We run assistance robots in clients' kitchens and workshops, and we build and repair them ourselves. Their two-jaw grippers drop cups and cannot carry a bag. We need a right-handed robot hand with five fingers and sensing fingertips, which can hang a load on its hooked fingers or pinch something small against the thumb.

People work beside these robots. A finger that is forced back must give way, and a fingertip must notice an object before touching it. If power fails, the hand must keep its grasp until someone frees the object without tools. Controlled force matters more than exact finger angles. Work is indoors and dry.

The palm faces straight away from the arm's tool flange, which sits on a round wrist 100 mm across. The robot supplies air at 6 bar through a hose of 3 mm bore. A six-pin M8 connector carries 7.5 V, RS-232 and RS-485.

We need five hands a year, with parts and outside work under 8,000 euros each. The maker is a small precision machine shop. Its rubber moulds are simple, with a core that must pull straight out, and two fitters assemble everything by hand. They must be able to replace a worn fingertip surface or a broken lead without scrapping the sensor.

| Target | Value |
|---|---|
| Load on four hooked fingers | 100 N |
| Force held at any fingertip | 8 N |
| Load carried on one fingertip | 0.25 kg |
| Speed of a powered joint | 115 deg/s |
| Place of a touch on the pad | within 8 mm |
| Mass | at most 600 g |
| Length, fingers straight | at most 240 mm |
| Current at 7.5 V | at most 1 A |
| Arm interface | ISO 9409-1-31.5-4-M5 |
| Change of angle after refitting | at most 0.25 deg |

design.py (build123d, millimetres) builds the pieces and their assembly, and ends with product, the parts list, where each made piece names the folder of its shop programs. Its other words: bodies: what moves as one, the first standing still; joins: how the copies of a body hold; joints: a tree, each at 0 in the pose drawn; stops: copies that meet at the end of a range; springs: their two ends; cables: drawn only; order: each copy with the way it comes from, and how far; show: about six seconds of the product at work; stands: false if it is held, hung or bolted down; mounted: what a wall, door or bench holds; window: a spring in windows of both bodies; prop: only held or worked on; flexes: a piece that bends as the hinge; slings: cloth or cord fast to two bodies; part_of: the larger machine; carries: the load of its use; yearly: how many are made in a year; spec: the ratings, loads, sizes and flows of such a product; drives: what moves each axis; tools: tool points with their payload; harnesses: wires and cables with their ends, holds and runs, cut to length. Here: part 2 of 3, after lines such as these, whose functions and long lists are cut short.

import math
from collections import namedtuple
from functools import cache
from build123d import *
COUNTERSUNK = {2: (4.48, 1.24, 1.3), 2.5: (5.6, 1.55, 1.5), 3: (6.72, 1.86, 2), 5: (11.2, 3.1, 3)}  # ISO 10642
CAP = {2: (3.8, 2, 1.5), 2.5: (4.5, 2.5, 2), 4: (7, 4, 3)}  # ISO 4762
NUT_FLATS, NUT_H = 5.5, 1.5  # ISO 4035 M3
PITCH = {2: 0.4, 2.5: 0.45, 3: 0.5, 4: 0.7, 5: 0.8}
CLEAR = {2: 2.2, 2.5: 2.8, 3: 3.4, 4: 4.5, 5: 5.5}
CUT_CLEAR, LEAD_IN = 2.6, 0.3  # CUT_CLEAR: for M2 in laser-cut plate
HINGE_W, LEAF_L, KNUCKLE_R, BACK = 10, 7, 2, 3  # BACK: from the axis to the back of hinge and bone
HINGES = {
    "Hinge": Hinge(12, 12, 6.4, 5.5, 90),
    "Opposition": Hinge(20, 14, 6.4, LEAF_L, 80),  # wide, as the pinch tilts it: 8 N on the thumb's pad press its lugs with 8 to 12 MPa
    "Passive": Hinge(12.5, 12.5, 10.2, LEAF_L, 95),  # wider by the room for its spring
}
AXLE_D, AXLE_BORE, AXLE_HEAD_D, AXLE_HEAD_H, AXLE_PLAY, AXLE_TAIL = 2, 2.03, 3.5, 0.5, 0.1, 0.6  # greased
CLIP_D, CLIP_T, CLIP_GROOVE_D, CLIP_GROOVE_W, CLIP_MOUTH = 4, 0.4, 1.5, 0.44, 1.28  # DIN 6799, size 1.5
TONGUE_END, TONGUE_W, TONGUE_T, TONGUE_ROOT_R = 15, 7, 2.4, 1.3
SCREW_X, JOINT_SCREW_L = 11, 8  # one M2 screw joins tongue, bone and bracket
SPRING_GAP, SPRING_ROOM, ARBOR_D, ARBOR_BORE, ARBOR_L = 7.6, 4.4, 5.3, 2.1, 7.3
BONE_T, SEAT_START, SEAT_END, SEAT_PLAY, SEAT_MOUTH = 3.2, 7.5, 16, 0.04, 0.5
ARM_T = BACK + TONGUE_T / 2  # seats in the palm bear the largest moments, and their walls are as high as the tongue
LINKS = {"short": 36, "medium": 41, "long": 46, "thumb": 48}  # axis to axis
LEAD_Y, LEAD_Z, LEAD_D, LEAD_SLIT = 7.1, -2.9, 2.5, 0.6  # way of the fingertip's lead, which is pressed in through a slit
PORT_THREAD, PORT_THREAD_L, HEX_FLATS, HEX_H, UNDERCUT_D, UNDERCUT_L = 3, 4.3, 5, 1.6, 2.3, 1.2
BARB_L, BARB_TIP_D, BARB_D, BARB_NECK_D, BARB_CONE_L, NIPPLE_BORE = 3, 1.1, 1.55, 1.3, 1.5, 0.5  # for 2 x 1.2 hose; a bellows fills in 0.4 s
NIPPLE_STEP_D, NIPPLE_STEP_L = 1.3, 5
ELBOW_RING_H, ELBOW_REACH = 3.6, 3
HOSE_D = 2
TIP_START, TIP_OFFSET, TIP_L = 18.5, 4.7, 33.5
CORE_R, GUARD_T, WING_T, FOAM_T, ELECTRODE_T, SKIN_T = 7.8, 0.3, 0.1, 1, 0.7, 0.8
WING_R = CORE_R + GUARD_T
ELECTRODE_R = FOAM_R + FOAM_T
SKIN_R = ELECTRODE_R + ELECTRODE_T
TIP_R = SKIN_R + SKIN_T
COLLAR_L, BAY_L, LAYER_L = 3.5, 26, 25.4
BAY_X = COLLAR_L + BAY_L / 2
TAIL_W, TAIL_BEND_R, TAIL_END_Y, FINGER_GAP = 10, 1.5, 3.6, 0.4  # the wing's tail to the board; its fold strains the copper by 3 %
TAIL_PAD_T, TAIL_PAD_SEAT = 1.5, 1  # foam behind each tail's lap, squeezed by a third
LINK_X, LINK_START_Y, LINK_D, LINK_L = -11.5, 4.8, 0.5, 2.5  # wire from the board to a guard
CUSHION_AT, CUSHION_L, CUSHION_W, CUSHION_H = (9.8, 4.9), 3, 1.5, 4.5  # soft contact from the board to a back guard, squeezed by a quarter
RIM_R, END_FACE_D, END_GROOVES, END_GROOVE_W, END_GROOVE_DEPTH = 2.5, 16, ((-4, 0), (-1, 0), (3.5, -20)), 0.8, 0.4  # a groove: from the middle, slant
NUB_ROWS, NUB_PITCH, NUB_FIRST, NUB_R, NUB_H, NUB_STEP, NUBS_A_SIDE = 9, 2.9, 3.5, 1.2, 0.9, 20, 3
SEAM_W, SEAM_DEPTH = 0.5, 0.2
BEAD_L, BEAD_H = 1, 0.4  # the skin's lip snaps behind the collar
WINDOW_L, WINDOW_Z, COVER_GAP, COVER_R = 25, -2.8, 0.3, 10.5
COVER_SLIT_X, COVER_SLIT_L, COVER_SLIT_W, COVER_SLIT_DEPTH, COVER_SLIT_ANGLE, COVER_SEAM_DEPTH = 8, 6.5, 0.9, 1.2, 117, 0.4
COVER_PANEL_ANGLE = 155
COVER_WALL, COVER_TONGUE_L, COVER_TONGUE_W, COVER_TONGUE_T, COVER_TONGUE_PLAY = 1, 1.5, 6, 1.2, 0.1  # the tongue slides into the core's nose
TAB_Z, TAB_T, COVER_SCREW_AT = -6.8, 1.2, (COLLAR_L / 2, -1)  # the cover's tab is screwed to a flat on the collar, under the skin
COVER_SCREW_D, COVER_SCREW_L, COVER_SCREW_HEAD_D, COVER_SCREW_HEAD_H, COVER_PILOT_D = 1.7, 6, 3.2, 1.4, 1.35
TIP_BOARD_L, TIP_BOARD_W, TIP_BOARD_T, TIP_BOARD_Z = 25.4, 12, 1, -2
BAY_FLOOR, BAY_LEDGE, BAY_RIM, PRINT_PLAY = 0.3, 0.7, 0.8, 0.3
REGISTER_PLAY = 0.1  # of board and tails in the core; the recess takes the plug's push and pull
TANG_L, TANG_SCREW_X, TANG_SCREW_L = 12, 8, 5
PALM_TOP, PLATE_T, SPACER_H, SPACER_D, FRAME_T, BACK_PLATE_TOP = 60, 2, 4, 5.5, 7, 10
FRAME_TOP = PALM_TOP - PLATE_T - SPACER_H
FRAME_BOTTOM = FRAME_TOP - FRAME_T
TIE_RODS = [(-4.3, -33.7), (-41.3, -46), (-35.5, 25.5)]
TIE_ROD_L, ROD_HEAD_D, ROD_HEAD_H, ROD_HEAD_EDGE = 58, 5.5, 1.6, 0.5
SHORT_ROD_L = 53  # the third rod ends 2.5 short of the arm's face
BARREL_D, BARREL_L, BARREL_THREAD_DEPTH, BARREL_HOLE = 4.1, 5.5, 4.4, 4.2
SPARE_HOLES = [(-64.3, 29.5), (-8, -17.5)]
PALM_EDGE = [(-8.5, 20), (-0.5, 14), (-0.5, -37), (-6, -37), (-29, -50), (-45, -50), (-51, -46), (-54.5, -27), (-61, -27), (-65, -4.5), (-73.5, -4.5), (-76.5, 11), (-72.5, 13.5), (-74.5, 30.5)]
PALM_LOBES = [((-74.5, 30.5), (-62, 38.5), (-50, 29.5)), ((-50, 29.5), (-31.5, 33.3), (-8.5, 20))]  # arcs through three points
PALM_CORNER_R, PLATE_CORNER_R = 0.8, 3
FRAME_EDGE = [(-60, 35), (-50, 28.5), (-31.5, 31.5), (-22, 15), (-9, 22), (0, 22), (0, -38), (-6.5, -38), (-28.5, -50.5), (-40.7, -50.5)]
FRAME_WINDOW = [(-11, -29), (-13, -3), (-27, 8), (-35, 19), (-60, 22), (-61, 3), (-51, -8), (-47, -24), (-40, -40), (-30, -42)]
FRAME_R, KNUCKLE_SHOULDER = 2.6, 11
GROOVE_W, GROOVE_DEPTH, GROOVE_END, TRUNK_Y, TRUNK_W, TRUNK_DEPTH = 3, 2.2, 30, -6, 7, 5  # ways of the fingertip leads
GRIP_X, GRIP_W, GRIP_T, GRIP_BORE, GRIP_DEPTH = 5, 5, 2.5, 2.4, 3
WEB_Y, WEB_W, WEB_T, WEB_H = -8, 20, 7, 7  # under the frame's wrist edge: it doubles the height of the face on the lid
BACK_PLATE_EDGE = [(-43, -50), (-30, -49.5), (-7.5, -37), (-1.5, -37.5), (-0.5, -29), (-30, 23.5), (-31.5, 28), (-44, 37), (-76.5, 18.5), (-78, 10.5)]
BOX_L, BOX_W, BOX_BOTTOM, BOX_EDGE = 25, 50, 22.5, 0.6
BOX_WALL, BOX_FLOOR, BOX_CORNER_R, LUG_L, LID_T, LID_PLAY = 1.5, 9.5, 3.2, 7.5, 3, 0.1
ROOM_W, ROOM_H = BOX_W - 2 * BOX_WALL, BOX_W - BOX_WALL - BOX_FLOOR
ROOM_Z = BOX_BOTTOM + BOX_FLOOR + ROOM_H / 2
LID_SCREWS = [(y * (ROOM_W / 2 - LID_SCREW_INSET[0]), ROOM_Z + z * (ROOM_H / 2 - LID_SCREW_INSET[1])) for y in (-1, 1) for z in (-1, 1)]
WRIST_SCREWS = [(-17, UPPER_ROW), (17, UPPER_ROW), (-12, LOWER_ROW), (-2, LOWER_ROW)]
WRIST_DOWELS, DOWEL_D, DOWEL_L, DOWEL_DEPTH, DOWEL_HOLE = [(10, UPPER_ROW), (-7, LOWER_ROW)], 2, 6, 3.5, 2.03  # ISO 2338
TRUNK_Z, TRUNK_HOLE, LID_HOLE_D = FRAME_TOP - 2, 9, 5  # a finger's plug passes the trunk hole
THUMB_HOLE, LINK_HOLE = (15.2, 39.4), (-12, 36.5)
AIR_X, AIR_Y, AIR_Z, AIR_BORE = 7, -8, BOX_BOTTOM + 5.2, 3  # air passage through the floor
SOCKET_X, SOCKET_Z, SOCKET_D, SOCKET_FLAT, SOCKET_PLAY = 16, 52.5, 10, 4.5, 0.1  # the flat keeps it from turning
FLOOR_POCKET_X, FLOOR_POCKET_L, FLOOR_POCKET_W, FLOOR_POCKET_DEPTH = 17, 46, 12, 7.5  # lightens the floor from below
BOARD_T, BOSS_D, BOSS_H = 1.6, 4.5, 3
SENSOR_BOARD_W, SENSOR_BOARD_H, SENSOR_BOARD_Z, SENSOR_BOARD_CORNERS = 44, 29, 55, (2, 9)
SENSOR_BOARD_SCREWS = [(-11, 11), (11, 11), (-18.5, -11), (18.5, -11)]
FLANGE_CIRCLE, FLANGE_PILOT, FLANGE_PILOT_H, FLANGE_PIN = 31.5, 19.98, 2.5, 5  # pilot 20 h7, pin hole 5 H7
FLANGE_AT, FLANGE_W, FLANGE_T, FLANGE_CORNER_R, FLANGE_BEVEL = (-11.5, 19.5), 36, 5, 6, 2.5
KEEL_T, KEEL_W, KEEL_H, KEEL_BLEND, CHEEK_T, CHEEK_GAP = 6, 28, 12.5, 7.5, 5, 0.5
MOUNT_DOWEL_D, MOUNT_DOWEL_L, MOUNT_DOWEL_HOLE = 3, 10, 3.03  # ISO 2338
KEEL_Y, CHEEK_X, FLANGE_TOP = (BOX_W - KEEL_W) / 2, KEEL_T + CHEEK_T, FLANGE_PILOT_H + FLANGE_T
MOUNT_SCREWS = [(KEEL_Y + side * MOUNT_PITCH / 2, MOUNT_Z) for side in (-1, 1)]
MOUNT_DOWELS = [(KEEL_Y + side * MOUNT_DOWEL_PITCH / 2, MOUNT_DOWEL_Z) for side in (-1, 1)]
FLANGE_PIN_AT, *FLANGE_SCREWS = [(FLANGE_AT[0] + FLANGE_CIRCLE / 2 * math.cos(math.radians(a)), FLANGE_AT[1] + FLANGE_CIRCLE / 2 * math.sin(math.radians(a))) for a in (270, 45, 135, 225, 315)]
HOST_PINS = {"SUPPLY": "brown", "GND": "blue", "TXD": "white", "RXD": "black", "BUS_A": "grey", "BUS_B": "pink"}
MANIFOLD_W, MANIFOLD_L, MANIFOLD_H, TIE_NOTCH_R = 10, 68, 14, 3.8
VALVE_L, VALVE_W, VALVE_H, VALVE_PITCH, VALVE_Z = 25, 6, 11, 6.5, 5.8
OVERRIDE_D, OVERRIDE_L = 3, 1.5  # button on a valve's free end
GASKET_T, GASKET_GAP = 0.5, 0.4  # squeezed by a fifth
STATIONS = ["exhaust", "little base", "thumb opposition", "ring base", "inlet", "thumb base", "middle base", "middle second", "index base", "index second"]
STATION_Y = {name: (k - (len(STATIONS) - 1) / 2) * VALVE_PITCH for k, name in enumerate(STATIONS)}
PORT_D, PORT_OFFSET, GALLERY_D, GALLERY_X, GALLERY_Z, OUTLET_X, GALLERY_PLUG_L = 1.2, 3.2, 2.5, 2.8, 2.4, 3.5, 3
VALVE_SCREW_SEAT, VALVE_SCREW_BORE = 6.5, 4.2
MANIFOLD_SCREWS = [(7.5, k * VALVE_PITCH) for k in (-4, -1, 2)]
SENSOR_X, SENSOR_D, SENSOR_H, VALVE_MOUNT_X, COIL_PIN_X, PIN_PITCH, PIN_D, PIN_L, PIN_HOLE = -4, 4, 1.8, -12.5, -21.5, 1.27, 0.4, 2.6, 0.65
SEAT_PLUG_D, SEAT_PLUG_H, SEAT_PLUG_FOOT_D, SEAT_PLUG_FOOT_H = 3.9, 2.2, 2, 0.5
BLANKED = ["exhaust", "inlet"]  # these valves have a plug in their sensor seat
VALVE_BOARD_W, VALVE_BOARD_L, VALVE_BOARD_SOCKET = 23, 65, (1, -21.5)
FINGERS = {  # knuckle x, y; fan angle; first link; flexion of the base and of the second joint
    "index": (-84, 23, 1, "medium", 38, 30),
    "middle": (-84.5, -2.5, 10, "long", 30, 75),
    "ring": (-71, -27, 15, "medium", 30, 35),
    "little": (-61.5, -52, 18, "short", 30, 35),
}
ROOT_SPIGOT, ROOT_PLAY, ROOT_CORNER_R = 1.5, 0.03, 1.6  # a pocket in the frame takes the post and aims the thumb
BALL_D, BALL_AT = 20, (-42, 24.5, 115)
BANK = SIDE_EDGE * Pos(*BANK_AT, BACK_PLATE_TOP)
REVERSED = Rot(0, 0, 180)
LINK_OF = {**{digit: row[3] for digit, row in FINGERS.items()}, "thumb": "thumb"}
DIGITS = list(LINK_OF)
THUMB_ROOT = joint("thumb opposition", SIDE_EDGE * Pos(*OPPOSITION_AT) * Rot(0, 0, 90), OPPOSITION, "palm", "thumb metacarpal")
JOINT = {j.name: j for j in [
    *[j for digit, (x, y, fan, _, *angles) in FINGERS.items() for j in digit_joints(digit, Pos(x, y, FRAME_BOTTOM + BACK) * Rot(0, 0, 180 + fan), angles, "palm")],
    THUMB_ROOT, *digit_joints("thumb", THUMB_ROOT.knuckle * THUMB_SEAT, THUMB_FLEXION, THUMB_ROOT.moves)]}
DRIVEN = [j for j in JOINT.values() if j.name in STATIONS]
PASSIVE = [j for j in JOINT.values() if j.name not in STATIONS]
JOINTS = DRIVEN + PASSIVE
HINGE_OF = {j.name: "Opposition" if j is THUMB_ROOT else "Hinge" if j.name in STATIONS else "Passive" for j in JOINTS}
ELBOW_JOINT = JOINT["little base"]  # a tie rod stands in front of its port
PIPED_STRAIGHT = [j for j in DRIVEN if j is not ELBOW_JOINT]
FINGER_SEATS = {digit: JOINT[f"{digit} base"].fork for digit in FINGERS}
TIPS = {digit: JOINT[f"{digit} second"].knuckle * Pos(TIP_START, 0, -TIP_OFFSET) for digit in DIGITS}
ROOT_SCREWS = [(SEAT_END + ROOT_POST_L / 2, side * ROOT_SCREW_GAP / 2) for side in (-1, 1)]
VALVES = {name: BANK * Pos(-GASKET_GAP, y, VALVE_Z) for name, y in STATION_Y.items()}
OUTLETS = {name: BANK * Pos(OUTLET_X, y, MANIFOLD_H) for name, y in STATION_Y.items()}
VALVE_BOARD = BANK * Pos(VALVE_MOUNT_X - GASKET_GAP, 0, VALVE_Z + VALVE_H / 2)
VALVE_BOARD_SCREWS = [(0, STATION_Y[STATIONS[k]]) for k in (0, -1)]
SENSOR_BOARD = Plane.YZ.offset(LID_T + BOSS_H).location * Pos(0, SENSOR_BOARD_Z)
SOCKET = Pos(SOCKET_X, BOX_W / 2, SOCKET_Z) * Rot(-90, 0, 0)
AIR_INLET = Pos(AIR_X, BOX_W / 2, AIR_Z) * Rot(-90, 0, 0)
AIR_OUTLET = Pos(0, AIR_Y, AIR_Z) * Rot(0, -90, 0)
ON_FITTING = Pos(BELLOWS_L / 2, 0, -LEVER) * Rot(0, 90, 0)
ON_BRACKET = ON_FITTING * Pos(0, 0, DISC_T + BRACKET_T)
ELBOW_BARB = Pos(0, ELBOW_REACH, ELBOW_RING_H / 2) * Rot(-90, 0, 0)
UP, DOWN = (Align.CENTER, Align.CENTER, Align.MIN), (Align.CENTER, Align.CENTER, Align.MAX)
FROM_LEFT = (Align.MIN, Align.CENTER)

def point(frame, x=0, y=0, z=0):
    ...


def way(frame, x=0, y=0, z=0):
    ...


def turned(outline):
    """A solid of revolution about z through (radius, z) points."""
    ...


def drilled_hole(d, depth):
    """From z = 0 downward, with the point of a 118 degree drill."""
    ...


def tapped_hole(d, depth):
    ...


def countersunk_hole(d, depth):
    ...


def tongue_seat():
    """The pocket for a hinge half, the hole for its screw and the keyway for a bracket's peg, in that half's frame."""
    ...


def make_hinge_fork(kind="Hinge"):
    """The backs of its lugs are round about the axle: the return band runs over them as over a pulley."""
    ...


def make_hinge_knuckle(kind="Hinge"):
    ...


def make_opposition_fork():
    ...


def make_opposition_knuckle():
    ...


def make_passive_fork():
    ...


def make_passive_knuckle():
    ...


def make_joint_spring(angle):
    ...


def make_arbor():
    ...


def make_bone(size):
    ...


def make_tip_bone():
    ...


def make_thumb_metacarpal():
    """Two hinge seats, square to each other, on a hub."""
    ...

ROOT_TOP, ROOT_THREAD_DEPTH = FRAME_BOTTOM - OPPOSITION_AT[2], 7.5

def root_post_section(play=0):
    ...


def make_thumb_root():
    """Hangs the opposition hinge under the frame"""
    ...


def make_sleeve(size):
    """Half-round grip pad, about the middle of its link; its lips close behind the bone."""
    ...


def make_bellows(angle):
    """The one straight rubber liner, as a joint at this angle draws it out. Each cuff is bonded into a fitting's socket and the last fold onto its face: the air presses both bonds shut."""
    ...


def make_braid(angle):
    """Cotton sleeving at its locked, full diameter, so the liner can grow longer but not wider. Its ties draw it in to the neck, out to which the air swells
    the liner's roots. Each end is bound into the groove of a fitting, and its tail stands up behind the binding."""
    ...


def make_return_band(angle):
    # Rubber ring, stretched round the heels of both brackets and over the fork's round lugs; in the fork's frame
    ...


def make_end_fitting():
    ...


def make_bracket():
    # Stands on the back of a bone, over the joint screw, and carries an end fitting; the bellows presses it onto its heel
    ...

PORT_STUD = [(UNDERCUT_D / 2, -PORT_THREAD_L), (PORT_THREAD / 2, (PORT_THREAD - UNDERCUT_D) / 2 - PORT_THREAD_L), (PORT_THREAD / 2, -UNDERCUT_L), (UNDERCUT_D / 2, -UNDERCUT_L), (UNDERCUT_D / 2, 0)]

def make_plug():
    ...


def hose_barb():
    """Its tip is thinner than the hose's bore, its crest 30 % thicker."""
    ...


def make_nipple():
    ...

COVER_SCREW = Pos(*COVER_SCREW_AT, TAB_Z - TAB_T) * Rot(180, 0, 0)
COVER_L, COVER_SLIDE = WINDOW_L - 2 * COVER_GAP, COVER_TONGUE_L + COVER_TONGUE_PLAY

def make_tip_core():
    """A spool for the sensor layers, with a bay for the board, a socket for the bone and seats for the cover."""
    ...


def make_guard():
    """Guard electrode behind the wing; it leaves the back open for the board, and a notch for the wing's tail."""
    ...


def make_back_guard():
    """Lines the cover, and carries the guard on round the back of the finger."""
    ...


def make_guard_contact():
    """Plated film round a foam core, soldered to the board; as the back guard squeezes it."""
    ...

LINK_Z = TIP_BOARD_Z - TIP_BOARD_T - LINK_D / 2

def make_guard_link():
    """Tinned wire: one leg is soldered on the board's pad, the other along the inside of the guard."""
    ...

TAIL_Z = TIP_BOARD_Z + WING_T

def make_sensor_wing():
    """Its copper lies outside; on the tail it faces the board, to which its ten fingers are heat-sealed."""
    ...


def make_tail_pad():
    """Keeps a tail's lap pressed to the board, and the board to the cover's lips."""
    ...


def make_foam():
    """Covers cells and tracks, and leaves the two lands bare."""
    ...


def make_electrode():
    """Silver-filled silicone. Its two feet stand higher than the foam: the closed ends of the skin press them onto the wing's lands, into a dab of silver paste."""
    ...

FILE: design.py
def skin_room():
    """What the skin closes round."""
    with BuildPart() as room:
        with Locations((BEAD_L, 0, 0)):
            Cylinder(SKIN_R, TIP_L - SKIN_T - BEAD_L, rotation=(0, 90, 0), align=UP)
        fillet(room.edges().sort_by(Axis.X)[-1], RIM_R - SKIN_T)
        Cylinder(SKIN_R - BEAD_H, BEAD_L, rotation=(0, 90, 0), align=UP)
        Cylinder(END_FACE_D / 2, TIP_L, rotation=(0, 90, 0), align=UP)
    return room.part


def make_skin():
    nubs = [Rot(side * NUB_STEP * (k + 1 - row % 2 / 2), 0, 0) * Pos(NUB_FIRST + row * NUB_PITCH, 0, TIP_R + NUB_H - NUB_R)
            for row in range(NUB_ROWS) for k in range(NUBS_A_SIDE) for side in (-1, 1)]
    with BuildPart() as skin:
        Cylinder(TIP_R, TIP_L, rotation=(0, 90, 0), align=UP)
        fillet(skin.edges().sort_by(Axis.X)[-1], RIM_R)
        fillet(skin.edges().sort_by(Axis.X)[0], SKIN_T / 2)
        with Locations(nubs):
            Sphere(NUB_R, rotation=(0, 90, 0))
        add(skin_room(), mode=Mode.SUBTRACT)
        with Locations((BAY_X, 0, WINDOW_Z)):
            Box(WINDOW_L, 3 * TIP_R, TIP_R, align=DOWN, mode=Mode.SUBTRACT)
        with Locations((0, 0, TIP_R)):
            Box(2 * (COLLAR_L + BAY_L), SEAM_W, 2 * SEAM_DEPTH, mode=Mode.SUBTRACT)
        with BuildSketch(), Locations((COLLAR_L + BAY_L, TIP_R)):  # seam round the rim
            Rectangle(SEAM_W, 2 * SEAM_DEPTH, align=FROM_LEFT)
        revolve(axis=Axis.X, mode=Mode.SUBTRACT)
    return skin.part


def make_tip_cover():
    """Fills the window in the skin's back, and comes off to reach the lead's plug. A tongue holds its far end, a screw its near end, and two lips keep the board down."""
    wall_end = BAY_L / 2 - PRINT_PLAY
    with BuildPart() as cover:
        with BuildSketch(Plane.XY.offset(TAB_Z)):  # tab and end wall, which lie under the skin
            for start, length in ((-BAY_X, BAY_X - wall_end + COVER_WALL), (wall_end - COVER_WALL, COVER_WALL)):
                with Locations((start, 0)):
                    Rectangle(length, 2 * TIP_R, align=FROM_LEFT)
        extrude(amount=-TIP_R)
        add(Pos(-BAY_X, 0, 0) * skin_room(), mode=Mode.INTERSECT)
        with Locations((wall_end, 0, TAB_Z)):
            Box(PRINT_PLAY + COVER_TONGUE_L, COVER_TONGUE_W, COVER_TONGUE_T, align=(Align.MIN, Align.CENTER, Align.MAX))
        chamfer(cover.faces().sort_by(Axis.X)[-1].edges(), LEAD_IN)
        with Locations(Pos(-BAY_X, 0, 0) * COVER_SCREW):
            Box(*[COVER_SCREW_HEAD_D + 2 * PRINT_PLAY] * 3, align=UP, mode=Mode.SUBTRACT)
            Cylinder((COVER_SCREW_D + 2 * REGISTER_PLAY) / 2, TAB_T, align=DOWN, mode=Mode.SUBTRACT)
        with BuildSketch(Plane.XY.offset(TIP_BOARD_Z - TIP_BOARD_T)):
            Rectangle(TAIL_W / 2, 2 * ELECTRODE_R)
            Rectangle(TAIL_W / 2, TIP_BOARD_W - 2 * BAY_LEDGE, mode=Mode.SUBTRACT)
        extrude(amount=-COVER_WALL)
        with BuildSketch(Plane.YZ):
            Circle(COVER_R)
            Circle(WING_R + GUARD_T, mode=Mode.SUBTRACT)
            with Locations((0, WINDOW_Z - COVER_GAP)):
                Rectangle(3 * TIP_R, TIP_R, align=(Align.CENTER, Align.MAX), mode=Mode.INTERSECT)
        extrude(amount=COVER_L / 2, both=True)
        with Locations([Rot(side * COVER_SLIT_ANGLE, 0, 0) * Pos(0, 0, COVER_R) for side in (-1, 1)]):
            Box(2 * COVER_SLIT_X, SEAM_W, 2 * COVER_SEAM_DEPTH, mode=Mode.SUBTRACT)
            with GridLocations(2 * COVER_SLIT_X, 0, 2, 1):
                Box(COVER_SLIT_L, COVER_SLIT_W, 2 * COVER_SLIT_DEPTH, mode=Mode.SUBTRACT)
        with Locations([Rot(side * COVER_PANEL_ANGLE, 0, 0) * Pos(0, 0, COVER_R) for side in (-1, 1)]):
            Box(COVER_L, SEAM_W, 2 * COVER_SEAM_DEPTH, mode=Mode.SUBTRACT)
    return cover.part


def make_tip_board():
    with BuildPart() as board:
        Box(TIP_BOARD_L, TIP_BOARD_W, TIP_BOARD_T, align=UP)
    return board.part


# ---------------------------------------------------------------- palm

def frame_outline(arms):
    """The frame in plan, with or without the four arms that carry the fingers."""
    row = [(SEAT_END, -HINGE_W / 2), *[(SEAT_START, -HINGE_W / 2), (SEAT_START, HINGE_W / 2), (SEAT_END, HINGE_W / 2)] * arms, (SEAT_END, KNUCKLE_SHOULDER)]
    knuckles = [(point(seat, x, y)[:2], x) for seat in reversed(FINGER_SEATS.values()) for x, y in row][arms:]
    rounded = FRAME_EDGE + [p for p, x in knuckles[1:] if x == SEAT_END]
    with BuildSketch() as plan:
        Polygon(*reversed(FRAME_EDGE + [p for p, _ in knuckles]), align=None)
        fillet([plan.vertices().sort_by_distance(p)[0] for p in rounded], FRAME_R)
    return plan.sketch


def lead_groove(digit):
    """The groove that takes a finger's lead into the frame's window runs along +x from here."""
    return FINGER_SEATS[digit] * Pos(SEAT_END, LEAD_Y, FRAME_T - BACK - GROOVE_DEPTH) * Rot(0, 0, -30 * (digit == "index"))


def grip_seat(digit):
    return lead_groove(digit) * Pos(GRIP_X - GRIP_T / 2, 0, GROOVE_DEPTH - GRIP_DEPTH + GRIP_W / 2) * Plane.YZ.location


def make_lead_grip():
    """Rubber strain relief in a slot across the groove"""
    with BuildPart() as relief:
        Box(GRIP_W, GRIP_W, GRIP_T, align=UP)
        Hole(GRIP_BORE / 2)
        Box(LEAD_SLIT, GRIP_W, GRIP_T, align=(Align.CENTER, Align.MIN, Align.MIN), mode=Mode.SUBTRACT)
    return relief.part


WRIST_THREAD_DEPTH = 8


def make_palm_frame():
    with BuildPart() as frame:
        extrude(Pos(0, 0, FRAME_BOTTOM) * frame_outline(arms=True), amount=ARM_T, dir=(0, 0, 1))
        extrude(Pos(0, 0, FRAME_BOTTOM) * frame_outline(arms=False), amount=FRAME_T, dir=(0, 0, 1))
        with BuildSketch(Plane.XY.offset(FRAME_BOTTOM)) as window:
            Polygon(*FRAME_WINDOW, align=None)
            fillet(window.vertices(), 2 * FRAME_R)
        extrude(amount=FRAME_T, mode=Mode.SUBTRACT)
        for digit, seat in FINGER_SEATS.items():
            add(seat * tongue_seat(), mode=Mode.SUBTRACT)
            with BuildSketch(Plane(lead_groove(digit))):
                with Locations((-GROOVE_W, 0)):
                    SlotOverall(GROOVE_END, GROOVE_W, align=FROM_LEFT)
            extrude(amount=FRAME_T, mode=Mode.SUBTRACT)
            with BuildSketch(Plane(lead_groove(digit)).offset(GROOVE_DEPTH - GRIP_DEPTH)), Locations((GRIP_X, 0)):
                SlotCenterToCenter(GRIP_W, GRIP_T, rotation=90)
            extrude(amount=FRAME_T, mode=Mode.SUBTRACT)
        with Locations((0, TRUNK_Y, FRAME_TOP)):
            Box(GROOVE_END, TRUNK_W, 2 * TRUNK_DEPTH, mode=Mode.SUBTRACT)
        with Locations((-WEB_T / 2, WEB_Y, FRAME_BOTTOM)):
            Box(WEB_T, WEB_W, WEB_H, align=DOWN)
        with Locations([(x, y, FRAME_TOP) for x, y in TIE_RODS]):
            Hole(CLEAR[3] / 2)
        with Locations([point(THUMB_ROOT.fork, x, y, ROOT_TOP) for x, y in ROOT_SCREWS]):
            Hole(CLEAR[2.5] / 2)
        extrude(THUMB_ROOT.fork * Pos(0, 0, ROOT_TOP) * root_post_section(ROOT_PLAY), amount=ROOT_SPIGOT, mode=Mode.SUBTRACT)
        for y, z in WRIST_SCREWS:
            add(Pos(0, y, z) * Rot(0, 90, 0) * tapped_hole(3, WRIST_THREAD_DEPTH), mode=Mode.SUBTRACT)
        for y, z in WRIST_DOWELS:
            add(Pos(0, y, z) * Rot(0, 90, 0) * drilled_hole(DOWEL_HOLE, DOWEL_DEPTH + 1), mode=Mode.SUBTRACT)
    return frame.part


def make_palm_plate():
    with BuildPart() as plate:
        with BuildSketch() as plan:
            with BuildLine():
                Polyline(*PALM_EDGE)
                for lobe in PALM_LOBES:
                    ThreePointArc(*lobe)
            make_face()
            fillet([plan.vertices().sort_by_distance(p)[0] for p in PALM_EDGE[1:7] + PALM_EDGE[-1:]], PLATE_CORNER_R)
            fillet([plan.vertices().sort_by_distance(p)[0] for p in PALM_EDGE[7:-1]], PALM_CORNER_R)
            with Locations(TIE_RODS):
                Circle(BARREL_HOLE / 2 + 0.1, mode=Mode.SUBTRACT)
            with Locations(SPARE_HOLES):
                Circle(CLEAR[3] / 2, mode=Mode.SUBTRACT)
        extrude(amount=PLATE_T, dir=(0, 0, 1))
    return plate.part


def make_back_plate():
    with BuildPart() as plate:
        with BuildSketch() as plan:
            Polygon(*BACK_PLATE_EDGE, align=None)
            fillet(plan.vertices(), PLATE_CORNER_R)
            with Locations(TIE_RODS):
                Circle(CLEAR[3] / 2, mode=Mode.SUBTRACT)
            with Locations([point(BANK, x, y)[:2] for x, y in MANIFOLD_SCREWS]):
                Circle(CUT_CLEAR / 2, mode=Mode.SUBTRACT)
        extrude(amount=PLATE_T)
    return plate.part


def make_spacer():
    with BuildPart() as spacer:
        Cylinder(SPACER_D / 2, SPACER_H, align=UP)
        Hole(BARREL_HOLE / 2)
    return spacer.part


def make_rod_head():
    """Sleeve nut on the palm end of a tie rod; its barrel centres plate and spacer."""
    with BuildPart() as head:
        Cylinder(ROD_HEAD_D / 2, ROD_HEAD_H, align=UP)
        chamfer(head.edges().sort_by(Axis.Z)[-1], ROD_HEAD_EDGE)
        Cylinder(BARREL_D / 2, BARREL_L, align=DOWN)
        chamfer(head.edges().sort_by(Axis.Z)[0], LEAD_IN)
        add(Pos(0, 0, -BARREL_L) * Rot(180, 0, 0) * tapped_hole(3, BARREL_THREAD_DEPTH), mode=Mode.SUBTRACT)
    return head.part


# ---------------------------------------------------------------- wrist box

LID_THREAD_DEPTH, INLET_THREAD_DEPTH, PORT_DEPTH = 6, 6.3, 5.1


def socket_section(play):
    with BuildSketch() as section:
        Circle(SOCKET_D / 2 + play)
        with Locations((SOCKET_FLAT + play, 0)):
            Rectangle(SOCKET_D, SOCKET_D, align=FROM_LEFT, mode=Mode.SUBTRACT)
        fillet(section.vertices().group_by(Axis.X)[-1], 1.5 + play)
    return section.sketch


def make_wrist_box():
    with BuildPart() as box:
        with Locations((BOX_L / 2, 0, BOX_BOTTOM)):
            Box(BOX_L, BOX_W, BOX_W, align=UP)
        chamfer(box.edges().filter_by(Axis.X), BOX_EDGE)
        chamfer(box.edges().group_by(Axis.X)[-1], BOX_EDGE)
        mouth = Plane.YZ.shift_origin((0, 0, ROOM_Z))
        with BuildSketch(mouth):
            RectangleRounded(ROOM_W, ROOM_H, BOX_CORNER_R)
        extrude(amount=LID_T, mode=Mode.SUBTRACT)
        with BuildSketch(mouth) as room:  # its corners stay, to seat the lid and take its screws
            Rectangle(ROOM_W, ROOM_H)
            chamfer(room.vertices(), LUG_L + BOX_CORNER_R)
            fillet(room.vertices(), BOX_CORNER_R + 2)
        extrude(amount=BOX_L - BOX_WALL, mode=Mode.SUBTRACT)
        with BuildSketch(Plane.YZ) as keel:
            with Locations((KEEL_Y, BOX_BOTTOM)):
                Rectangle(KEEL_W, KEEL_H, align=(Align.CENTER, Align.MAX))
            with Locations((BOX_W / 2, BOX_BOTTOM)):
                Rectangle(KEEL_W + 2 * KEEL_BLEND, BOX_EDGE, align=(Align.MAX, Align.MIN))
            fillet(keel.vertices().sort_by_distance((KEEL_Y - KEEL_W / 2, BOX_BOTTOM))[0], KEEL_BLEND)
            chamfer(keel.vertices().group_by(Axis.Y)[0], BOX_EDGE)
            with Locations(MOUNT_SCREWS):
                Circle(4 / 2, mode=Mode.SUBTRACT)  # M4
            with Locations(MOUNT_DOWELS):
                Circle(MOUNT_DOWEL_HOLE / 2, mode=Mode.SUBTRACT)
        extrude(amount=KEEL_T)
        with BuildSketch(Plane.XY.offset(BOX_BOTTOM)), Locations((FLOOR_POCKET_X, 0)):
            SlotOverall(FLOOR_POCKET_L, FLOOR_POCKET_W, rotation=90)
        extrude(amount=FLOOR_POCKET_DEPTH, mode=Mode.SUBTRACT)
        holes = [*[Pos(LID_T, y, z) * Rot(0, -90, 0) * tapped_hole(2.5, LID_THREAD_DEPTH) for y, z in LID_SCREWS],
                 AIR_INLET * tapped_hole(5, INLET_THREAD_DEPTH), AIR_INLET * drilled_hole(AIR_BORE, BOX_W / 2 - AIR_Y + 1),
                 AIR_OUTLET * tapped_hole(PORT_THREAD, PORT_DEPTH), AIR_OUTLET * drilled_hole(PORT_THREAD - PITCH[PORT_THREAD], AIR_X)]
        for hole in holes:
            add(hole, mode=Mode.SUBTRACT)
        extrude(SOCKET * socket_section(SOCKET_PLAY), amount=-BOX_WALL, mode=Mode.SUBTRACT)
    return box.part


def make_flange_adapter():
    left, near, far, cheek_end = FLANGE_AT[0] - FLANGE_W / 2, FLANGE_AT[1] - FLANGE_W / 2, FLANGE_AT[1] + FLANGE_W / 2, KEEL_Y - KEEL_W / 2
    corners = [(CHEEK_X, far), (left, far), (left, near)]
    with BuildPart() as adapter:
        with Locations(FLANGE_AT):
            Cylinder(FLANGE_PILOT / 2, FLANGE_PILOT_H, align=UP)
        chamfer(adapter.edges().sort_by(Axis.Z)[0], LEAD_IN)
        with BuildSketch(Plane.XY.offset(FLANGE_PILOT_H)) as plan:
            Polygon(*corners, (KEEL_T, cheek_end), (CHEEK_X, cheek_end), align=None)
            fillet([plan.vertices().sort_by_distance(p)[0] for p in corners], FLANGE_CORNER_R)
            with Locations(FLANGE_PIN_AT):
                Circle(FLANGE_PIN / 2, mode=Mode.SUBTRACT)
        extrude(amount=FLANGE_T)
        with BuildSketch(Plane.XZ), Locations((CHEEK_X, FLANGE_PILOT_H)):
            RegularPolygon(FLANGE_BEVEL, 4)
        extrude(amount=far, both=True, mode=Mode.SUBTRACT)
        with BuildSketch(Plane.YZ.offset(KEEL_T)):  # cheek
            with Locations((KEEL_Y, FLANGE_TOP)):
                Rectangle(KEEL_W, BOX_BOTTOM - CHEEK_GAP - FLANGE_TOP, align=(Align.CENTER, Align.MIN))
            with Locations(MOUNT_SCREWS):
                Circle(CLEAR[4] / 2, mode=Mode.SUBTRACT)
            with Locations(MOUNT_DOWELS):
                Circle(MOUNT_DOWEL_HOLE / 2, mode=Mode.SUBTRACT)
        extrude(amount=CHEEK_T)
        with Locations([(x, y, FLANGE_TOP) for x, y in FLANGE_SCREWS]):
            add(countersunk_hole(5, FLANGE_T), mode=Mode.SUBTRACT)
    return adapter.part


def make_box_lid():
    """Let into the box; the frame is screwed to its outside and the sensor controller to its bosses."""
    inside = Plane.YZ.offset(LID_T)
    bosses = [(y, SENSOR_BOARD_Z + z) for y, z in SENSOR_BOARD_SCREWS]
    with BuildPart() as lid:
        with BuildSketch(inside):
            with Locations((0, ROOM_Z)):
                RectangleRounded(ROOM_W - 2 * LID_PLAY, ROOM_H - 2 * LID_PLAY, BOX_CORNER_R)
            with Locations((TRUNK_Y, TRUNK_Z)):
                Circle(TRUNK_HOLE / 2, mode=Mode.SUBTRACT)
            with Locations(THUMB_HOLE, LINK_HOLE):
                Circle(LID_HOLE_D / 2, mode=Mode.SUBTRACT)
            with Locations(WRIST_DOWELS):
                Circle(DOWEL_HOLE / 2, mode=Mode.SUBTRACT)
        extrude(amount=-LID_T)
        with Locations(inside), Locations(bosses):
            Cylinder(BOSS_D / 2, BOSS_H, align=UP)
            Hole(2 / 2)  # M2
        for y, z in WRIST_SCREWS:
            add(Pos(LID_T, y, z) * Rot(0, 90, 0) * countersunk_hole(3, LID_T), mode=Mode.SUBTRACT)
        for y, z in LID_SCREWS:
            add(Pos(0, y, z) * Rot(0, -90, 0) * countersunk_hole(2.5, LID_T), mode=Mode.SUBTRACT)
    return lid.part


def make_sensor_board():
    with BuildPart() as board:
        with BuildSketch() as plan:
            Rectangle(SENSOR_BOARD_W, SENSOR_BOARD_H)
            for edge, corner in zip((0, -1), SENSOR_BOARD_CORNERS):
                chamfer(plan.vertices().group_by(Axis.Y)[edge], corner)
            with Locations((TRUNK_Y, TRUNK_Z - SENSOR_BOARD_Z)):
                Circle(TRUNK_HOLE / 2, mode=Mode.SUBTRACT)
            with Locations(SENSOR_BOARD_SCREWS):
                Circle(CLEAR[2] / 2, mode=Mode.SUBTRACT)
        extrude(amount=BOARD_T)
    return board.part


# ---------------------------------------------------------------- valve bank

MANIFOLD_THREAD_DEPTH, GALLERY_THREAD_DEPTH = 3.6, 3.8
GALLERY_ENDS = [Pos(GALLERY_X, side * MANIFOLD_L / 2, GALLERY_Z) * Rot(-side * 90, 0, 0) for side in (-1, 1)]


def make_manifold():
    """Each valve joins the common gallery to the outlet above it."""
    with BuildPart() as manifold:
        with BuildSketch():
            Rectangle(MANIFOLD_W, MANIFOLD_L, align=FROM_LEFT)
            with Locations(point(BANK.inverse(), *TIE_RODS[2])[:2]):
                Circle(TIE_NOTCH_R, mode=Mode.SUBTRACT)
        extrude(amount=MANIFOLD_H)
        with Locations((GALLERY_X, 0, GALLERY_Z)):
            Cylinder(GALLERY_D / 2, MANIFOLD_L, rotation=(90, 0, 0), mode=Mode.SUBTRACT)
        with Locations(GALLERY_ENDS):
            Cylinder(PORT_THREAD / 2, GALLERY_THREAD_DEPTH, align=DOWN, mode=Mode.SUBTRACT)
        with Locations([Pos(MANIFOLD_W, y, VALVE_Z) * Rot(0, 90, 0) for y in STATION_Y.values()]):
            CounterBoreHole(CLEAR[2] / 2, VALVE_SCREW_BORE / 2, MANIFOLD_W - VALVE_SCREW_SEAT)
        port, outlet, fixing = drilled_hole(PORT_D, GALLERY_X), tapped_hole(PORT_THREAD, PORT_DEPTH), tapped_hole(2, MANIFOLD_THREAD_DEPTH)
        with Locations([Pos(0, y, VALVE_Z + side * PORT_OFFSET) * Rot(0, -90, 0) for y in STATION_Y.values() for side in (-1, 1)]):
            add(port, mode=Mode.SUBTRACT)
        with Locations([(OUTLET_X, y, MANIFOLD_H) for y in STATION_Y.values()]):
            add(outlet, mode=Mode.SUBTRACT)
        with Locations([Pos(x, y) * Rot(180, 0, 0) for x, y in MANIFOLD_SCREWS]):
            add(fixing, mode=Mode.SUBTRACT)
    return manifold.part


def make_valve_gasket():
    with BuildPart() as gasket:
        with BuildSketch():
            Rectangle(len(STATIONS) * VALVE_PITCH, VALVE_H)
            with GridLocations(VALVE_PITCH, 0, len(STATIONS), 1):
                Circle(CLEAR[2] / 2, mode=Mode.SUBTRACT)
            with GridLocations(VALVE_PITCH, 2 * PORT_OFFSET, len(STATIONS), 2):
                Circle(PORT_D / 2 + 0.2, mode=Mode.SUBTRACT)
        extrude(amount=GASKET_T)
    return gasket.part

def make_seat_plug():
    """Bonded with epoxy into a sensor seat that has no sensor: 6 bar put 0.4 MPa on the bond. Its foot stands on the seat's floor and keeps the port open."""
    r, foot = SEAT_PLUG_D / 2, SEAT_PLUG_FOOT_D / 2
    return turned([(0, 0), (foot, 0), (foot, SEAT_PLUG_FOOT_H), (r - LEAD_IN, SEAT_PLUG_FOOT_H), (r, SEAT_PLUG_FOOT_H + LEAD_IN), (r, SEAT_PLUG_H), (0, SEAT_PLUG_H)])


COIL_PINS = [(COIL_PIN_X, side * PIN_PITCH) for side in (-1, 1)]
SENSOR_PINS = [(SENSOR_X, k * PIN_PITCH) for k in (-1, 0, 1)]


def make_valve_board():
    with BuildPart() as board:
        with BuildSketch():
            Rectangle(VALVE_BOARD_W, VALVE_BOARD_L)
            with Locations(VALVE_BOARD_SCREWS):
                Circle(CLEAR[2] / 2, mode=Mode.SUBTRACT)
            for name, y in STATION_Y.items():
                with Locations((-VALVE_MOUNT_X, y)), Locations(COIL_PINS + SENSOR_PINS * (name in JOINT)):
                    Circle(PIN_HOLE / 2, mode=Mode.SUBTRACT)
        extrude(amount=BOARD_T)
    return board.part


# ---------------------------------------------------------------- bought parts

VALVE_THREAD_DEPTH = 4.5


def make_valve():
    """The port face is x = 0; the seat on its outlet side takes a pressure sensor or a plug."""
    top = VALVE_H / 2
    with BuildPart() as valve:
        Box(VALVE_L, VALVE_W, VALVE_H, align=(Align.MAX, Align.CENTER, Align.CENTER))
        chamfer(valve.edges().filter_by(Axis.X), LEAD_IN)
        with Locations(Plane.YZ):
            Hole(2 / 2, VALVE_THREAD_DEPTH)
            with Locations((0, PORT_OFFSET), (0, -PORT_OFFSET)):
                Hole(PORT_D / 2, -SENSOR_X)
        with Locations((SENSOR_X, 0, top)):
            Hole(SENSOR_D / 2, top - PORT_OFFSET)
        with Locations((VALVE_MOUNT_X, 0, top)):
            Hole(2 / 2, VALVE_THREAD_DEPTH)
        with Locations([(x, y, top) for x, y in COIL_PINS]):
            Cylinder(PIN_D / 2, PIN_L, align=UP)
        with Locations(Plane.YZ.offset(-VALVE_L)):
            Cylinder(OVERRIDE_D / 2, OVERRIDE_L, align=DOWN)
    return valve.part


def make_pressure_sensor():
    with BuildPart() as sensor:
        with Locations((SENSOR_X, 0, 0)):
            Cylinder(SENSOR_D / 2 - 0.03, SENSOR_H, align=DOWN)
        with Locations(SENSOR_PINS):
            Cylinder(PIN_D / 2, PIN_L, align=UP)
    return sensor.part


def make_gallery_plug():
    return socket_screw(PORT_THREAD, GALLERY_PLUG_L, [(PORT_THREAD / 2, 0)], 1.5)


def make_silencer():
    with BuildPart() as silencer:
        add(make_plug())
        with Locations((0, 0, HEX_H)):
            Cone(2.5, 1.8, 4, align=UP)
    return silencer.part


def make_elbow():
    """A ring with a barb, which swivels on a hollow screw."""
    with BuildPart() as elbow:
        add(turned([(0, -PORT_THREAD_L), *PORT_STUD, (HEX_FLATS / 2 + LEAD_IN, 0), (HEX_FLATS / 2 + LEAD_IN, ELBOW_RING_H), (0, ELBOW_RING_H)]))
        with BuildSketch(Plane.XY.offset(ELBOW_RING_H)):
            RegularPolygon(HEX_FLATS / 2, 6, major_radius=False)
        extrude(amount=HEX_H)
        with Locations(ELBOW_BARB):
            Cylinder(HOSE_D / 2, ELBOW_REACH, align=DOWN)
            add(hose_barb())
            Cylinder(NIPPLE_BORE / 2, ELBOW_REACH + BARB_L, mode=Mode.SUBTRACT)
        add(Pos(0, 0, -PORT_THREAD_L) * Rot(180, 0, 0) * drilled_hole(NIPPLE_STEP_D, PORT_THREAD_L + ELBOW_RING_H - 1), mode=Mode.SUBTRACT)
    return elbow.part


def make_air_fitting():
    with BuildPart() as fitting:
        add(turned([(0, -5), (2, -5), (2.5, -4.5), (2.5, 0), (1.5, 0), (1.5, 8), (1.8, 8), (1.4, 11.5), (0, 11.5)]))
        with BuildSketch():
            RegularPolygon(3.5, 6, major_radius=False)
        extrude(amount=3)
        Hole(1)
    return fitting.part


SOCKET_NOSE, SOCKET_TAIL, SOCKET_CUP, SOCKET_PIN_R, SOCKET_NUT_H = 3.5, 11, 3, 1.7, 2.5


def make_socket():
    """M8 panel socket, six contacts. The wall's outside is z = 0: the flange seats inside, and the nut goes on from outside."""
    with BuildPart() as socket:
        add(turned([(0, -SOCKET_TAIL), (4, -SOCKET_TAIL), (4, -5), (6, -5), (6, -BOX_WALL), (0, -BOX_WALL)]))
        extrude(Pos(0, 0, -BOX_WALL) * socket_section(0), amount=BOX_WALL + SOCKET_NOSE)
        add(turned([(2.7, -4), (4, -4), (4, SOCKET_NOSE), (0, SOCKET_NOSE), (0, 2.5), (2.7, 2.5)]), mode=Mode.SUBTRACT)
        with Locations((0, 0, -SOCKET_TAIL)), PolarLocations(SOCKET_PIN_R, len(HOST_PINS)):
            Cylinder(0.5, SOCKET_CUP, align=DOWN)
        with PolarLocations(SOCKET_PIN_R, len(HOST_PINS)):
            Cylinder(0.35, 6, mode=Mode.SUBTRACT)
    return socket.part


def make_nut(d, flats, height):
    with BuildPart() as nut:
        with BuildSketch():
            RegularPolygon(flats / 2, 6, major_radius=False)
            Circle(d / 2, mode=Mode.SUBTRACT)
        extrude(amount=height)
    return nut.part


def make_grommet():
    lip, groove, bore = LID_HOLE_D / 2 + 0.5, LID_HOLE_D / 2, LEAD_D / 2
    return turned([(bore, -1), (lip, -1), (lip, 0), (groove, 0), (groove, LID_T), (lip, LID_T), (lip, LID_T + 1), (bore, LID_T + 1)])


def make_trunk_bush():
    seat = TRUNK_HOLE / 2 - 0.03
    return turned([(seat - 0.4, 0), (seat, 0), (seat, LID_T), (seat + 0.7, LID_T), (seat + 0.7, LID_T + 0.6), (seat - 0.4, LID_T + 0.6)])


def socket_screw(d, length, head, key):
    """head: its outline from the shank up."""
    top = head[-1][1]
    with BuildPart() as screw:
        add(turned([(0, -length), (0.4 * d, -length), (d / 2, 0.1 * d - length), *head, (0, top)]))
        with BuildSketch(Plane.XY.offset(top)):
            RegularPolygon(key / 2, 6, major_radius=False)
        extrude(amount=-0.4 * d, mode=Mode.SUBTRACT)
    return screw.part


@cache
def make_countersunk_screw(d, length):
    across, height, key = COUNTERSUNK[d]
    return socket_screw(d, length, [(d / 2, -height), (across / 2, 0)], key)


@cache
def make_cap_screw(d, length):
    across, height, key = CAP[d]
    return socket_screw(d, length, [(d / 2, 0), (across / 2, 0), (across / 2, 0.9 * height), (0.46 * across, height)], key)


def make_cover_screw():
    r, head, high = COVER_SCREW_D / 2, COVER_SCREW_HEAD_D / 2, COVER_SCREW_HEAD_H
    with BuildPart() as screw:
        add(turned([(0, -COVER_SCREW_L), (0.2 * r, -COVER_SCREW_L), (r, 1.6 * r - COVER_SCREW_L), (r, 0), (head, 0), (head, 0.6 * high), (0.7 * head, high), (0, high)]))
        with BuildSketch(Plane.XY.offset(high)), PolarLocations(0, 2, angular_range=180):  # cross recess
            Rectangle(head, 0.4 * r)
        extrude(amount=-high / 2, mode=Mode.SUBTRACT)
    return screw.part


def make_tie_rod(length=TIE_ROD_L):
    with BuildPart() as rod:
        Cylinder(3 / 2, length, align=DOWN)
        chamfer(rod.edges().filter_by(GeomType.CIRCLE), LEAD_IN)
    return rod.part


def make_axle(kind):
    """Headed pivot pin with a groove for its clip; z = 0 is the middle of the hinge."""
    head, r, groove = -HINGES[kind].width / 2, AXLE_D / 2, HINGES[kind].width / 2 + AXLE_PLAY
    end = groove + CLIP_GROOVE_W + AXLE_TAIL
    return turned([(0, head - AXLE_HEAD_H), (AXLE_HEAD_D / 2, head - AXLE_HEAD_H), (AXLE_HEAD_D / 2, head), (r, head), (r, groove), (CLIP_GROOVE_D / 2, groove),
                   (CLIP_GROOVE_D / 2, groove + CLIP_GROOVE_W), (r, groove + CLIP_GROOVE_W), (r, end - 0.2), (r - 0.2, end), (0, end)])


def make_axle_clip():
    with BuildPart() as clip:
        with BuildSketch():
            Circle(CLIP_D / 2)
            Circle(CLIP_GROOVE_D / 2, mode=Mode.SUBTRACT)
            Rectangle(CLIP_D, CLIP_MOUTH, align=FROM_LEFT, mode=Mode.SUBTRACT)
        extrude(amount=CLIP_T)
    return clip.part


def make_dowel(d=DOWEL_D, length=DOWEL_L):
    with BuildPart() as dowel:
        Cylinder(d / 2, length, align=UP)
        chamfer(dowel.edges().filter_by(GeomType.CIRCLE), d / 10)
    return dowel.part


def make_test_ball():
    with BuildPart() as ball:
        Sphere(BALL_D / 2)
    return ball.part


# ---------------------------------------------------------------- assembly

def halves(joints):
    return [half for j in joints for half in (j.fork, j.knuckle)]


def bent(joints, angle):
    return [j.fork for j in joints if j.angle == angle]


def hinged(kind):
    return [j for j in JOINTS if HINGE_OF[j.name] == kind]


def on_axle(j):
    """z runs along the axle, from its head to its clip."""
    return j.fork * Rot(90 if j.name.startswith("thumb") else -90, 0, 0)


def links(size):
    return [JOINT[f"{digit} base"].knuckle for digit in DIGITS if LINK_OF[digit] == size]


PADS = [tip * Pos(BAY_X, 0, 0) * side for tip in TIPS.values() for side in (Location(), REVERSED)]
ON_TONGUE = Pos(SCREW_X, 0, TONGUE_T / 2)
NUT_LEVELS = (FRAME_BOTTOM - NUT_H, BACK_PLATE_TOP, BACK_PLATE_TOP - PLATE_T - NUT_H)

if __name__ == "__main__":
    fork, knuckle, axle, clip = make_hinge_fork(), make_hinge_knuckle(), make_axle("Hinge"), make_axle_clip()
    passive_fork, passive_knuckle, passive_axle, arbor = make_passive_fork(), make_passive_knuckle(), make_axle("Passive"), make_arbor()
    bracket, fitting, nipple, plug = make_bracket(), make_end_fitting(), make_nipple(), make_plug()
    back_guard, guard_link, guard_contact, cover_screw = make_back_guard(), make_guard_link(), make_guard_contact(), make_cover_screw()
    dowel, mount_dowel, seat_plug, tail_pad = make_dowel(), make_dowel(MOUNT_DOWEL_D, MOUNT_DOWEL_L), make_seat_plug(), make_tail_pad()
    tip_bone, core, tip_board, cover, skin = make_tip_bone(), make_tip_core(), make_tip_board(), make_tip_cover(), make_skin()
    guard, wing, foam, electrode, lead_grip = make_guard(), make_sensor_wing(), make_foam(), make_electrode(), make_lead_grip()
    spacer, rod_head, tie_rod, tie_nut, joint_nut = make_spacer(), make_rod_head(), make_tie_rod(), make_nut(3, NUT_FLATS, NUT_H), make_nut(2, 4, 1.6)
    valve, sensor, grommet, gallery_plug = make_valve(), make_pressure_sensor(), make_grommet(), make_gallery_plug()
    assembly = Compound(children=[
        Location() * make_palm_frame(),  # Palm frame-1
        Pos(0, 0, PALM_TOP - PLATE_T) * make_palm_plate(),  # Palm plate-1
        Pos(0, 0, BACK_PLATE_TOP - PLATE_T) * make_back_plate(),  # Back plate-1
        *[Pos(x, y, FRAME_TOP) * spacer for x, y in TIE_RODS],  # Spacer
        *[Pos(x, y, PALM_TOP) * rod_head for x, y in TIE_RODS],  # Rod head
        *[Pos(x, y, TIE_ROD_L) * tie_rod for x, y in TIE_RODS[:2]],  # Tie rod
        Pos(*TIE_RODS[2], TIE_ROD_L) * make_tie_rod(SHORT_ROD_L),  # Short tie rod-1
        *[Pos(x, y, z) * tie_nut for z in NUT_LEVELS for x, y in TIE_RODS],  # Tie nut
        *[grip_seat(digit) * lead_grip for digit in FINGERS],  # Lead grip
        THUMB_ROOT.fork * make_thumb_root(),  # Thumb root-1
        *[THUMB_ROOT.fork * Pos(x, y, ROOT_TOP + FRAME_T) * make_cap_screw(2.5, 12) for x, y in ROOT_SCREWS],  # Root screw
        THUMB_ROOT.knuckle * make_thumb_metacarpal(),  # Thumb metacarpal-1

        *[j.fork * fork for j in hinged("Hinge")],  # Hinge fork
        *[j.knuckle * knuckle for j in hinged("Hinge")],  # Hinge knuckle
        *[on_axle(j) * axle for j in hinged("Hinge")],  # Axle
        THUMB_ROOT.fork * make_opposition_fork(),  # Opposition fork-1
        THUMB_ROOT.knuckle * make_opposition_knuckle(),  # Opposition knuckle-1
        on_axle(THUMB_ROOT) * make_axle("Opposition"),  # Opposition axle-1
        *[j.fork * passive_fork for j in PASSIVE],  # Passive fork
        *[j.knuckle * passive_knuckle for j in PASSIVE],  # Passive knuckle
        *[on_axle(j) * passive_axle for j in PASSIVE],  # Passive axle
        *[on_axle(j) * Pos(0, 0, -ARBOR_L / 2) * arbor for j in PASSIVE],  # Arbor
        *[on_axle(j) * Pos(0, 0, HINGES[HINGE_OF[j.name]].width / 2 + AXLE_PLAY) * clip for j in JOINTS],  # Axle clip
        *[half * ON_TONGUE * make_countersunk_screw(2, JOINT_SCREW_L) for half in halves(DRIVEN)],  # Bracket screw
        *[half * ON_TONGUE * make_countersunk_screw(2, 6) for half in halves(PASSIVE)],  # Hinge screw
        *[half * Pos(SCREW_X, 0, -BACK) * Rot(180, 0, 0) * joint_nut for half in halves(PASSIVE)],  # Hinge nut
        *[place * make_joint_spring(35) for place in bent(PASSIVE, 35)],  # Finger spring
        *[place * make_joint_spring(57) for place in bent(PASSIVE, 57)],  # Thumb spring
        *[place * make_bone("short") for place in links("short")],  # Bone short
        *[place * make_bone("medium") for place in links("medium")],  # Bone medium
        *[place * make_bone("long") for place in links("long")],  # Bone long
        *[place * make_bone("thumb") for place in links("thumb")],  # Bone thumb
        *[place * Pos(LINKS["short"] / 2, 0, 0) * make_sleeve("short") for place in links("short")],  # Sleeve short
        *[place * Pos(LINKS["medium"] / 2, 0, 0) * make_sleeve("medium") for place in links("medium")],  # Sleeve medium
        *[place * Pos(LINKS["long"] / 2, 0, 0) * make_sleeve("long") for place in links("long")],  # Sleeve long
        *[place * Pos(LINKS["thumb"] / 2, 0, 0) * make_sleeve("thumb") for place in links("thumb")],  # Sleeve thumb

        *[place * make_bellows(15) for place in bent(DRIVEN, 15)],  # Bellows 15
        *[place * make_bellows(30) for place in bent(DRIVEN, 30)],  # Bellows 30
        *[place * make_bellows(38) for place in bent(DRIVEN, 38)],  # Bellows 38
        *[place * make_bellows(55) for place in bent(DRIVEN, 55)],  # Bellows 55
        *[place * make_bellows(75) for place in bent(DRIVEN, 75)],  # Bellows 75
        *[place * make_braid(15) for place in bent(DRIVEN, 15)],  # Braid 15
        *[place * make_braid(30) for place in bent(DRIVEN, 30)],  # Braid 30
        *[place * make_braid(38) for place in bent(DRIVEN, 38)],  # Braid 38
        *[place * make_braid(55) for place in bent(DRIVEN, 55)],  # Braid 55
        *[place * make_braid(75) for place in bent(DRIVEN, 75)],  # Braid 75
        *[place * make_return_band(15) for place in bent(DRIVEN, 15)],  # Return band 15
        *[place * make_return_band(30) for place in bent(DRIVEN, 30)],  # Return band 30
        *[place * make_return_band(38) for place in bent(DRIVEN, 38)],  # Return band 38
        *[place * make_return_band(55) for place in bent(DRIVEN, 55)],  # Return band 55
        *[place * make_return_band(75) for place in bent(DRIVEN, 75)],  # Return band 75
        *[half * ON_FITTING * fitting for half in halves(DRIVEN)],  # End fitting
        *[half * Pos(SCREW_X, 0, -BACK) * bracket for half in halves(DRIVEN)],  # Bracket
        *[j.fork * ON_BRACKET * nipple for j in PIPED_STRAIGHT],  # Nipple
        ELBOW_JOINT.fork * ON_BRACKET * make_elbow(),  # Elbow-1
        *[j.knuckle * ON_BRACKET * plug for j in DRIVEN],  # Plug

        *[JOINT[f"{digit} second"].knuckle * tip_bone for digit in DIGITS],  # Tip bone
        *[tip * core for tip in TIPS.values()],  # Tip core
        *[tip * Pos(TANG_SCREW_X, 0, BAY_FLOOR) * Rot(180, 0, 0) * make_countersunk_screw(2, TANG_SCREW_L) for tip in TIPS.values()],  # Tip screw
        *[tip * Pos(BAY_X, 0, TIP_BOARD_Z) * Rot(180, 0, 0) * tip_board for tip in TIPS.values()],  # Tip board
        *[pad * guard for pad in PADS],  # Guard electrode
        *[pad * back_guard for pad in PADS],  # Back guard
        *[tip * Pos(BAY_X + LINK_X, 0, LINK_Z) * Rot(turn, 0, 0) * guard_link for tip in TIPS.values() for turn in (0, 180)],  # Guard link
        *[tip * Pos(BAY_X + CUSHION_AT[0], 0, 0) * side * guard_contact for tip in TIPS.values() for side in (Location(), REVERSED)],  # Guard contact
        *[pad * wing for pad in PADS],  # Sensor wing
        *[pad * Pos(0, TAIL_END_Y, TAIL_Z + TAIL_PAD_SEAT - TAIL_PAD_T) * tail_pad for pad in PADS],  # Tail pad
        *[pad * foam for pad in PADS],  # Foam layer
        *[pad * electrode for pad in PADS],  # Outer electrode
        *[tip * skin for tip in TIPS.values()],  # Skin
        *[tip * Pos(BAY_X, 0, 0) * cover for tip in TIPS.values()],  # Tip cover
        *[tip * COVER_SCREW * cover_screw for tip in TIPS.values()],  # Cover screw

        BANK * make_manifold(),  # Manifold-1
        *[BANK * end * gallery_plug for end in GALLERY_ENDS],  # Gallery plug
        BANK * Pos(-GASKET_T, 0, VALVE_Z) * Plane.YZ.location * make_valve_gasket(),  # Valve gasket-1
        VALVES["exhaust"] * valve,  # Exhaust valve-1
        *[VALVES[name] * valve for name in STATIONS[1:]],  # Valve
        *[VALVES[j.name] * Pos(0, 0, VALVE_H / 2) * sensor for j in DRIVEN],  # Pressure sensor
        *[VALVES[name] * Pos(SENSOR_X, 0, PORT_OFFSET) * seat_plug for name in BLANKED],  # Seat plug
        *[BANK * Pos(VALVE_SCREW_SEAT, y, VALVE_Z) * Rot(0, 90, 0) * make_cap_screw(2, 10) for y in STATION_Y.values()],  # Valve screw
        *[OUTLETS[name] * nipple for name in STATIONS[1:]],  # Nipple
        OUTLETS["exhaust"] * make_silencer(),  # Silencer-1
        *[BANK * Pos(x, y, -PLATE_T) * Rot(180, 0, 0) * make_cap_screw(2, 5) for x, y in MANIFOLD_SCREWS],  # Manifold screw
        VALVE_BOARD * make_valve_board(),  # Valve board-1
        *[VALVE_BOARD * Pos(x, y, BOARD_T) * make_cap_screw(2, 5) for x, y in VALVE_BOARD_SCREWS],  # Board screw

        Location() * make_wrist_box(),  # Wrist box-1
        Location() * make_box_lid(),  # Box lid-1
        *[Pos(LID_T, y, z) * Rot(0, 90, 0) * make_countersunk_screw(3, 10) for y, z in WRIST_SCREWS],  # Wrist screw
        *[Pos(-DOWEL_DEPTH, y, z) * Rot(0, 90, 0) * dowel for y, z in WRIST_DOWELS],  # Wrist dowel
        *[Pos(0, y, z) * Rot(0, -90, 0) * make_countersunk_screw(2.5, 8) for y, z in LID_SCREWS],  # Lid screw
        Location() * make_flange_adapter(),  # Flange adapter-1
        *[Pos(CHEEK_X, y, z) * Rot(0, -90, 0) * mount_dowel for y, z in MOUNT_DOWELS],  # Mount dowel
        *[Pos(CHEEK_X, y, z) * Rot(0, 90, 0) * make_cap_screw(4, 12) for y, z in MOUNT_SCREWS],  # Mount screw
        *[Pos(0, y, z) * Rot(0, 90, 0) * grommet for y, z in (THUMB_HOLE, LINK_HOLE)],  # Grommet
        Pos(0, TRUNK_Y, TRUNK_Z) * Rot(0, 90, 0) * make_trunk_bush(),  # Trunk bush-1
        SENSOR_BOARD * make_sensor_board(),  # Sensor board-1
        *[SENSOR_BOARD * Pos(x, y, BOARD_T) * make_cap_screw(2, 5) for x, y in SENSOR_BOARD_SCREWS],  # Board screw
        SOCKET * make_socket(),  # Socket-1
        SOCKET * Rot(0, 0, 30) * make_nut(SOCKET_D, 12, SOCKET_NUT_H),  # Socket nut-1
        AIR_INLET * make_air_fitting(),  # Air fitting-1
        *[AIR_OUTLET * nipple],  # Nipple
        Pos(*BALL_AT) * make_test_ball(),  # Test ball-1
    ])


# ---------------------------------------------------------------- product

def copies(piece, count, first=1):
    return [f"{piece}-{k}" for k in range(first, first + count)]


def number(j):
    return [other.name for other in JOINTS].index(j.name) + 1


def pair(piece, k):
    return copies(piece, 2, 2 * k - 1)


def of_angle(piece, j):
    """The copy of a bellows, braid or band that sits on a driven joint."""
    return f"{piece} {j.angle}-{sum(other.angle == j.angle for other in DRIVEN[:number(j)])}"


def of_link(piece, digit):
    return f"{piece} {LINK_OF[digit]}-{sum(LINK_OF[d] == LINK_OF[digit] for d in DIGITS[:DIGITS.index(digit) + 1])}"


def put(names, frame=Location(), x=0, y=0, z=0, travel=15):
    return {"put": [names] if isinstance(names, str) else names, "from": way(frame, x, y, z), "travel": travel}


def hinge_copies(j):
    """A joint's fork, knuckle, axle and clip."""
    kind = HINGE_OF[j.name]
    k = [other.name for other in hinged(kind)].index(j.name) + 1
    return f"{kind} fork-{k}", f"{kind} knuckle-{k}", f"{AXLES[kind]}-{k}", f"Axle clip-{number(j)}"


AXLES = {"Hinge": "Axle", "Opposition": "Opposition axle", "Passive": "Passive axle"}
SPRINGS = dict(zip((j.name for j in PASSIVE), ("Finger spring-1", "Finger spring-2", "Thumb spring-1")))
LAYERS = ("Guard electrode", "Sensor wing", "Foam layer", "Outer electrode", "Guard link", "Back guard", "Guard contact", "Tail pad")
RODS = [*copies("Tie rod", 2), "Short tie rod-1"]
PORTS = {ELBOW_JOINT.name: "Elbow-1", **{j.name: f"Nipple-{k}" for k, j in enumerate(PIPED_STRAIGHT, 1)}}
OUTLET_NIPPLES = dict(zip(STATIONS[1:], copies("Nipple", len(STATIONS) - 1, len(PIPED_STRAIGHT) + 1)))
BOX_NIPPLE = f"Nipple-{len(PIPED_STRAIGHT) + len(STATIONS)}"
VALVE_COPIES = dict(zip(STATIONS, ["Exhaust valve-1", *copies("Valve", len(STATIONS) - 1)]))
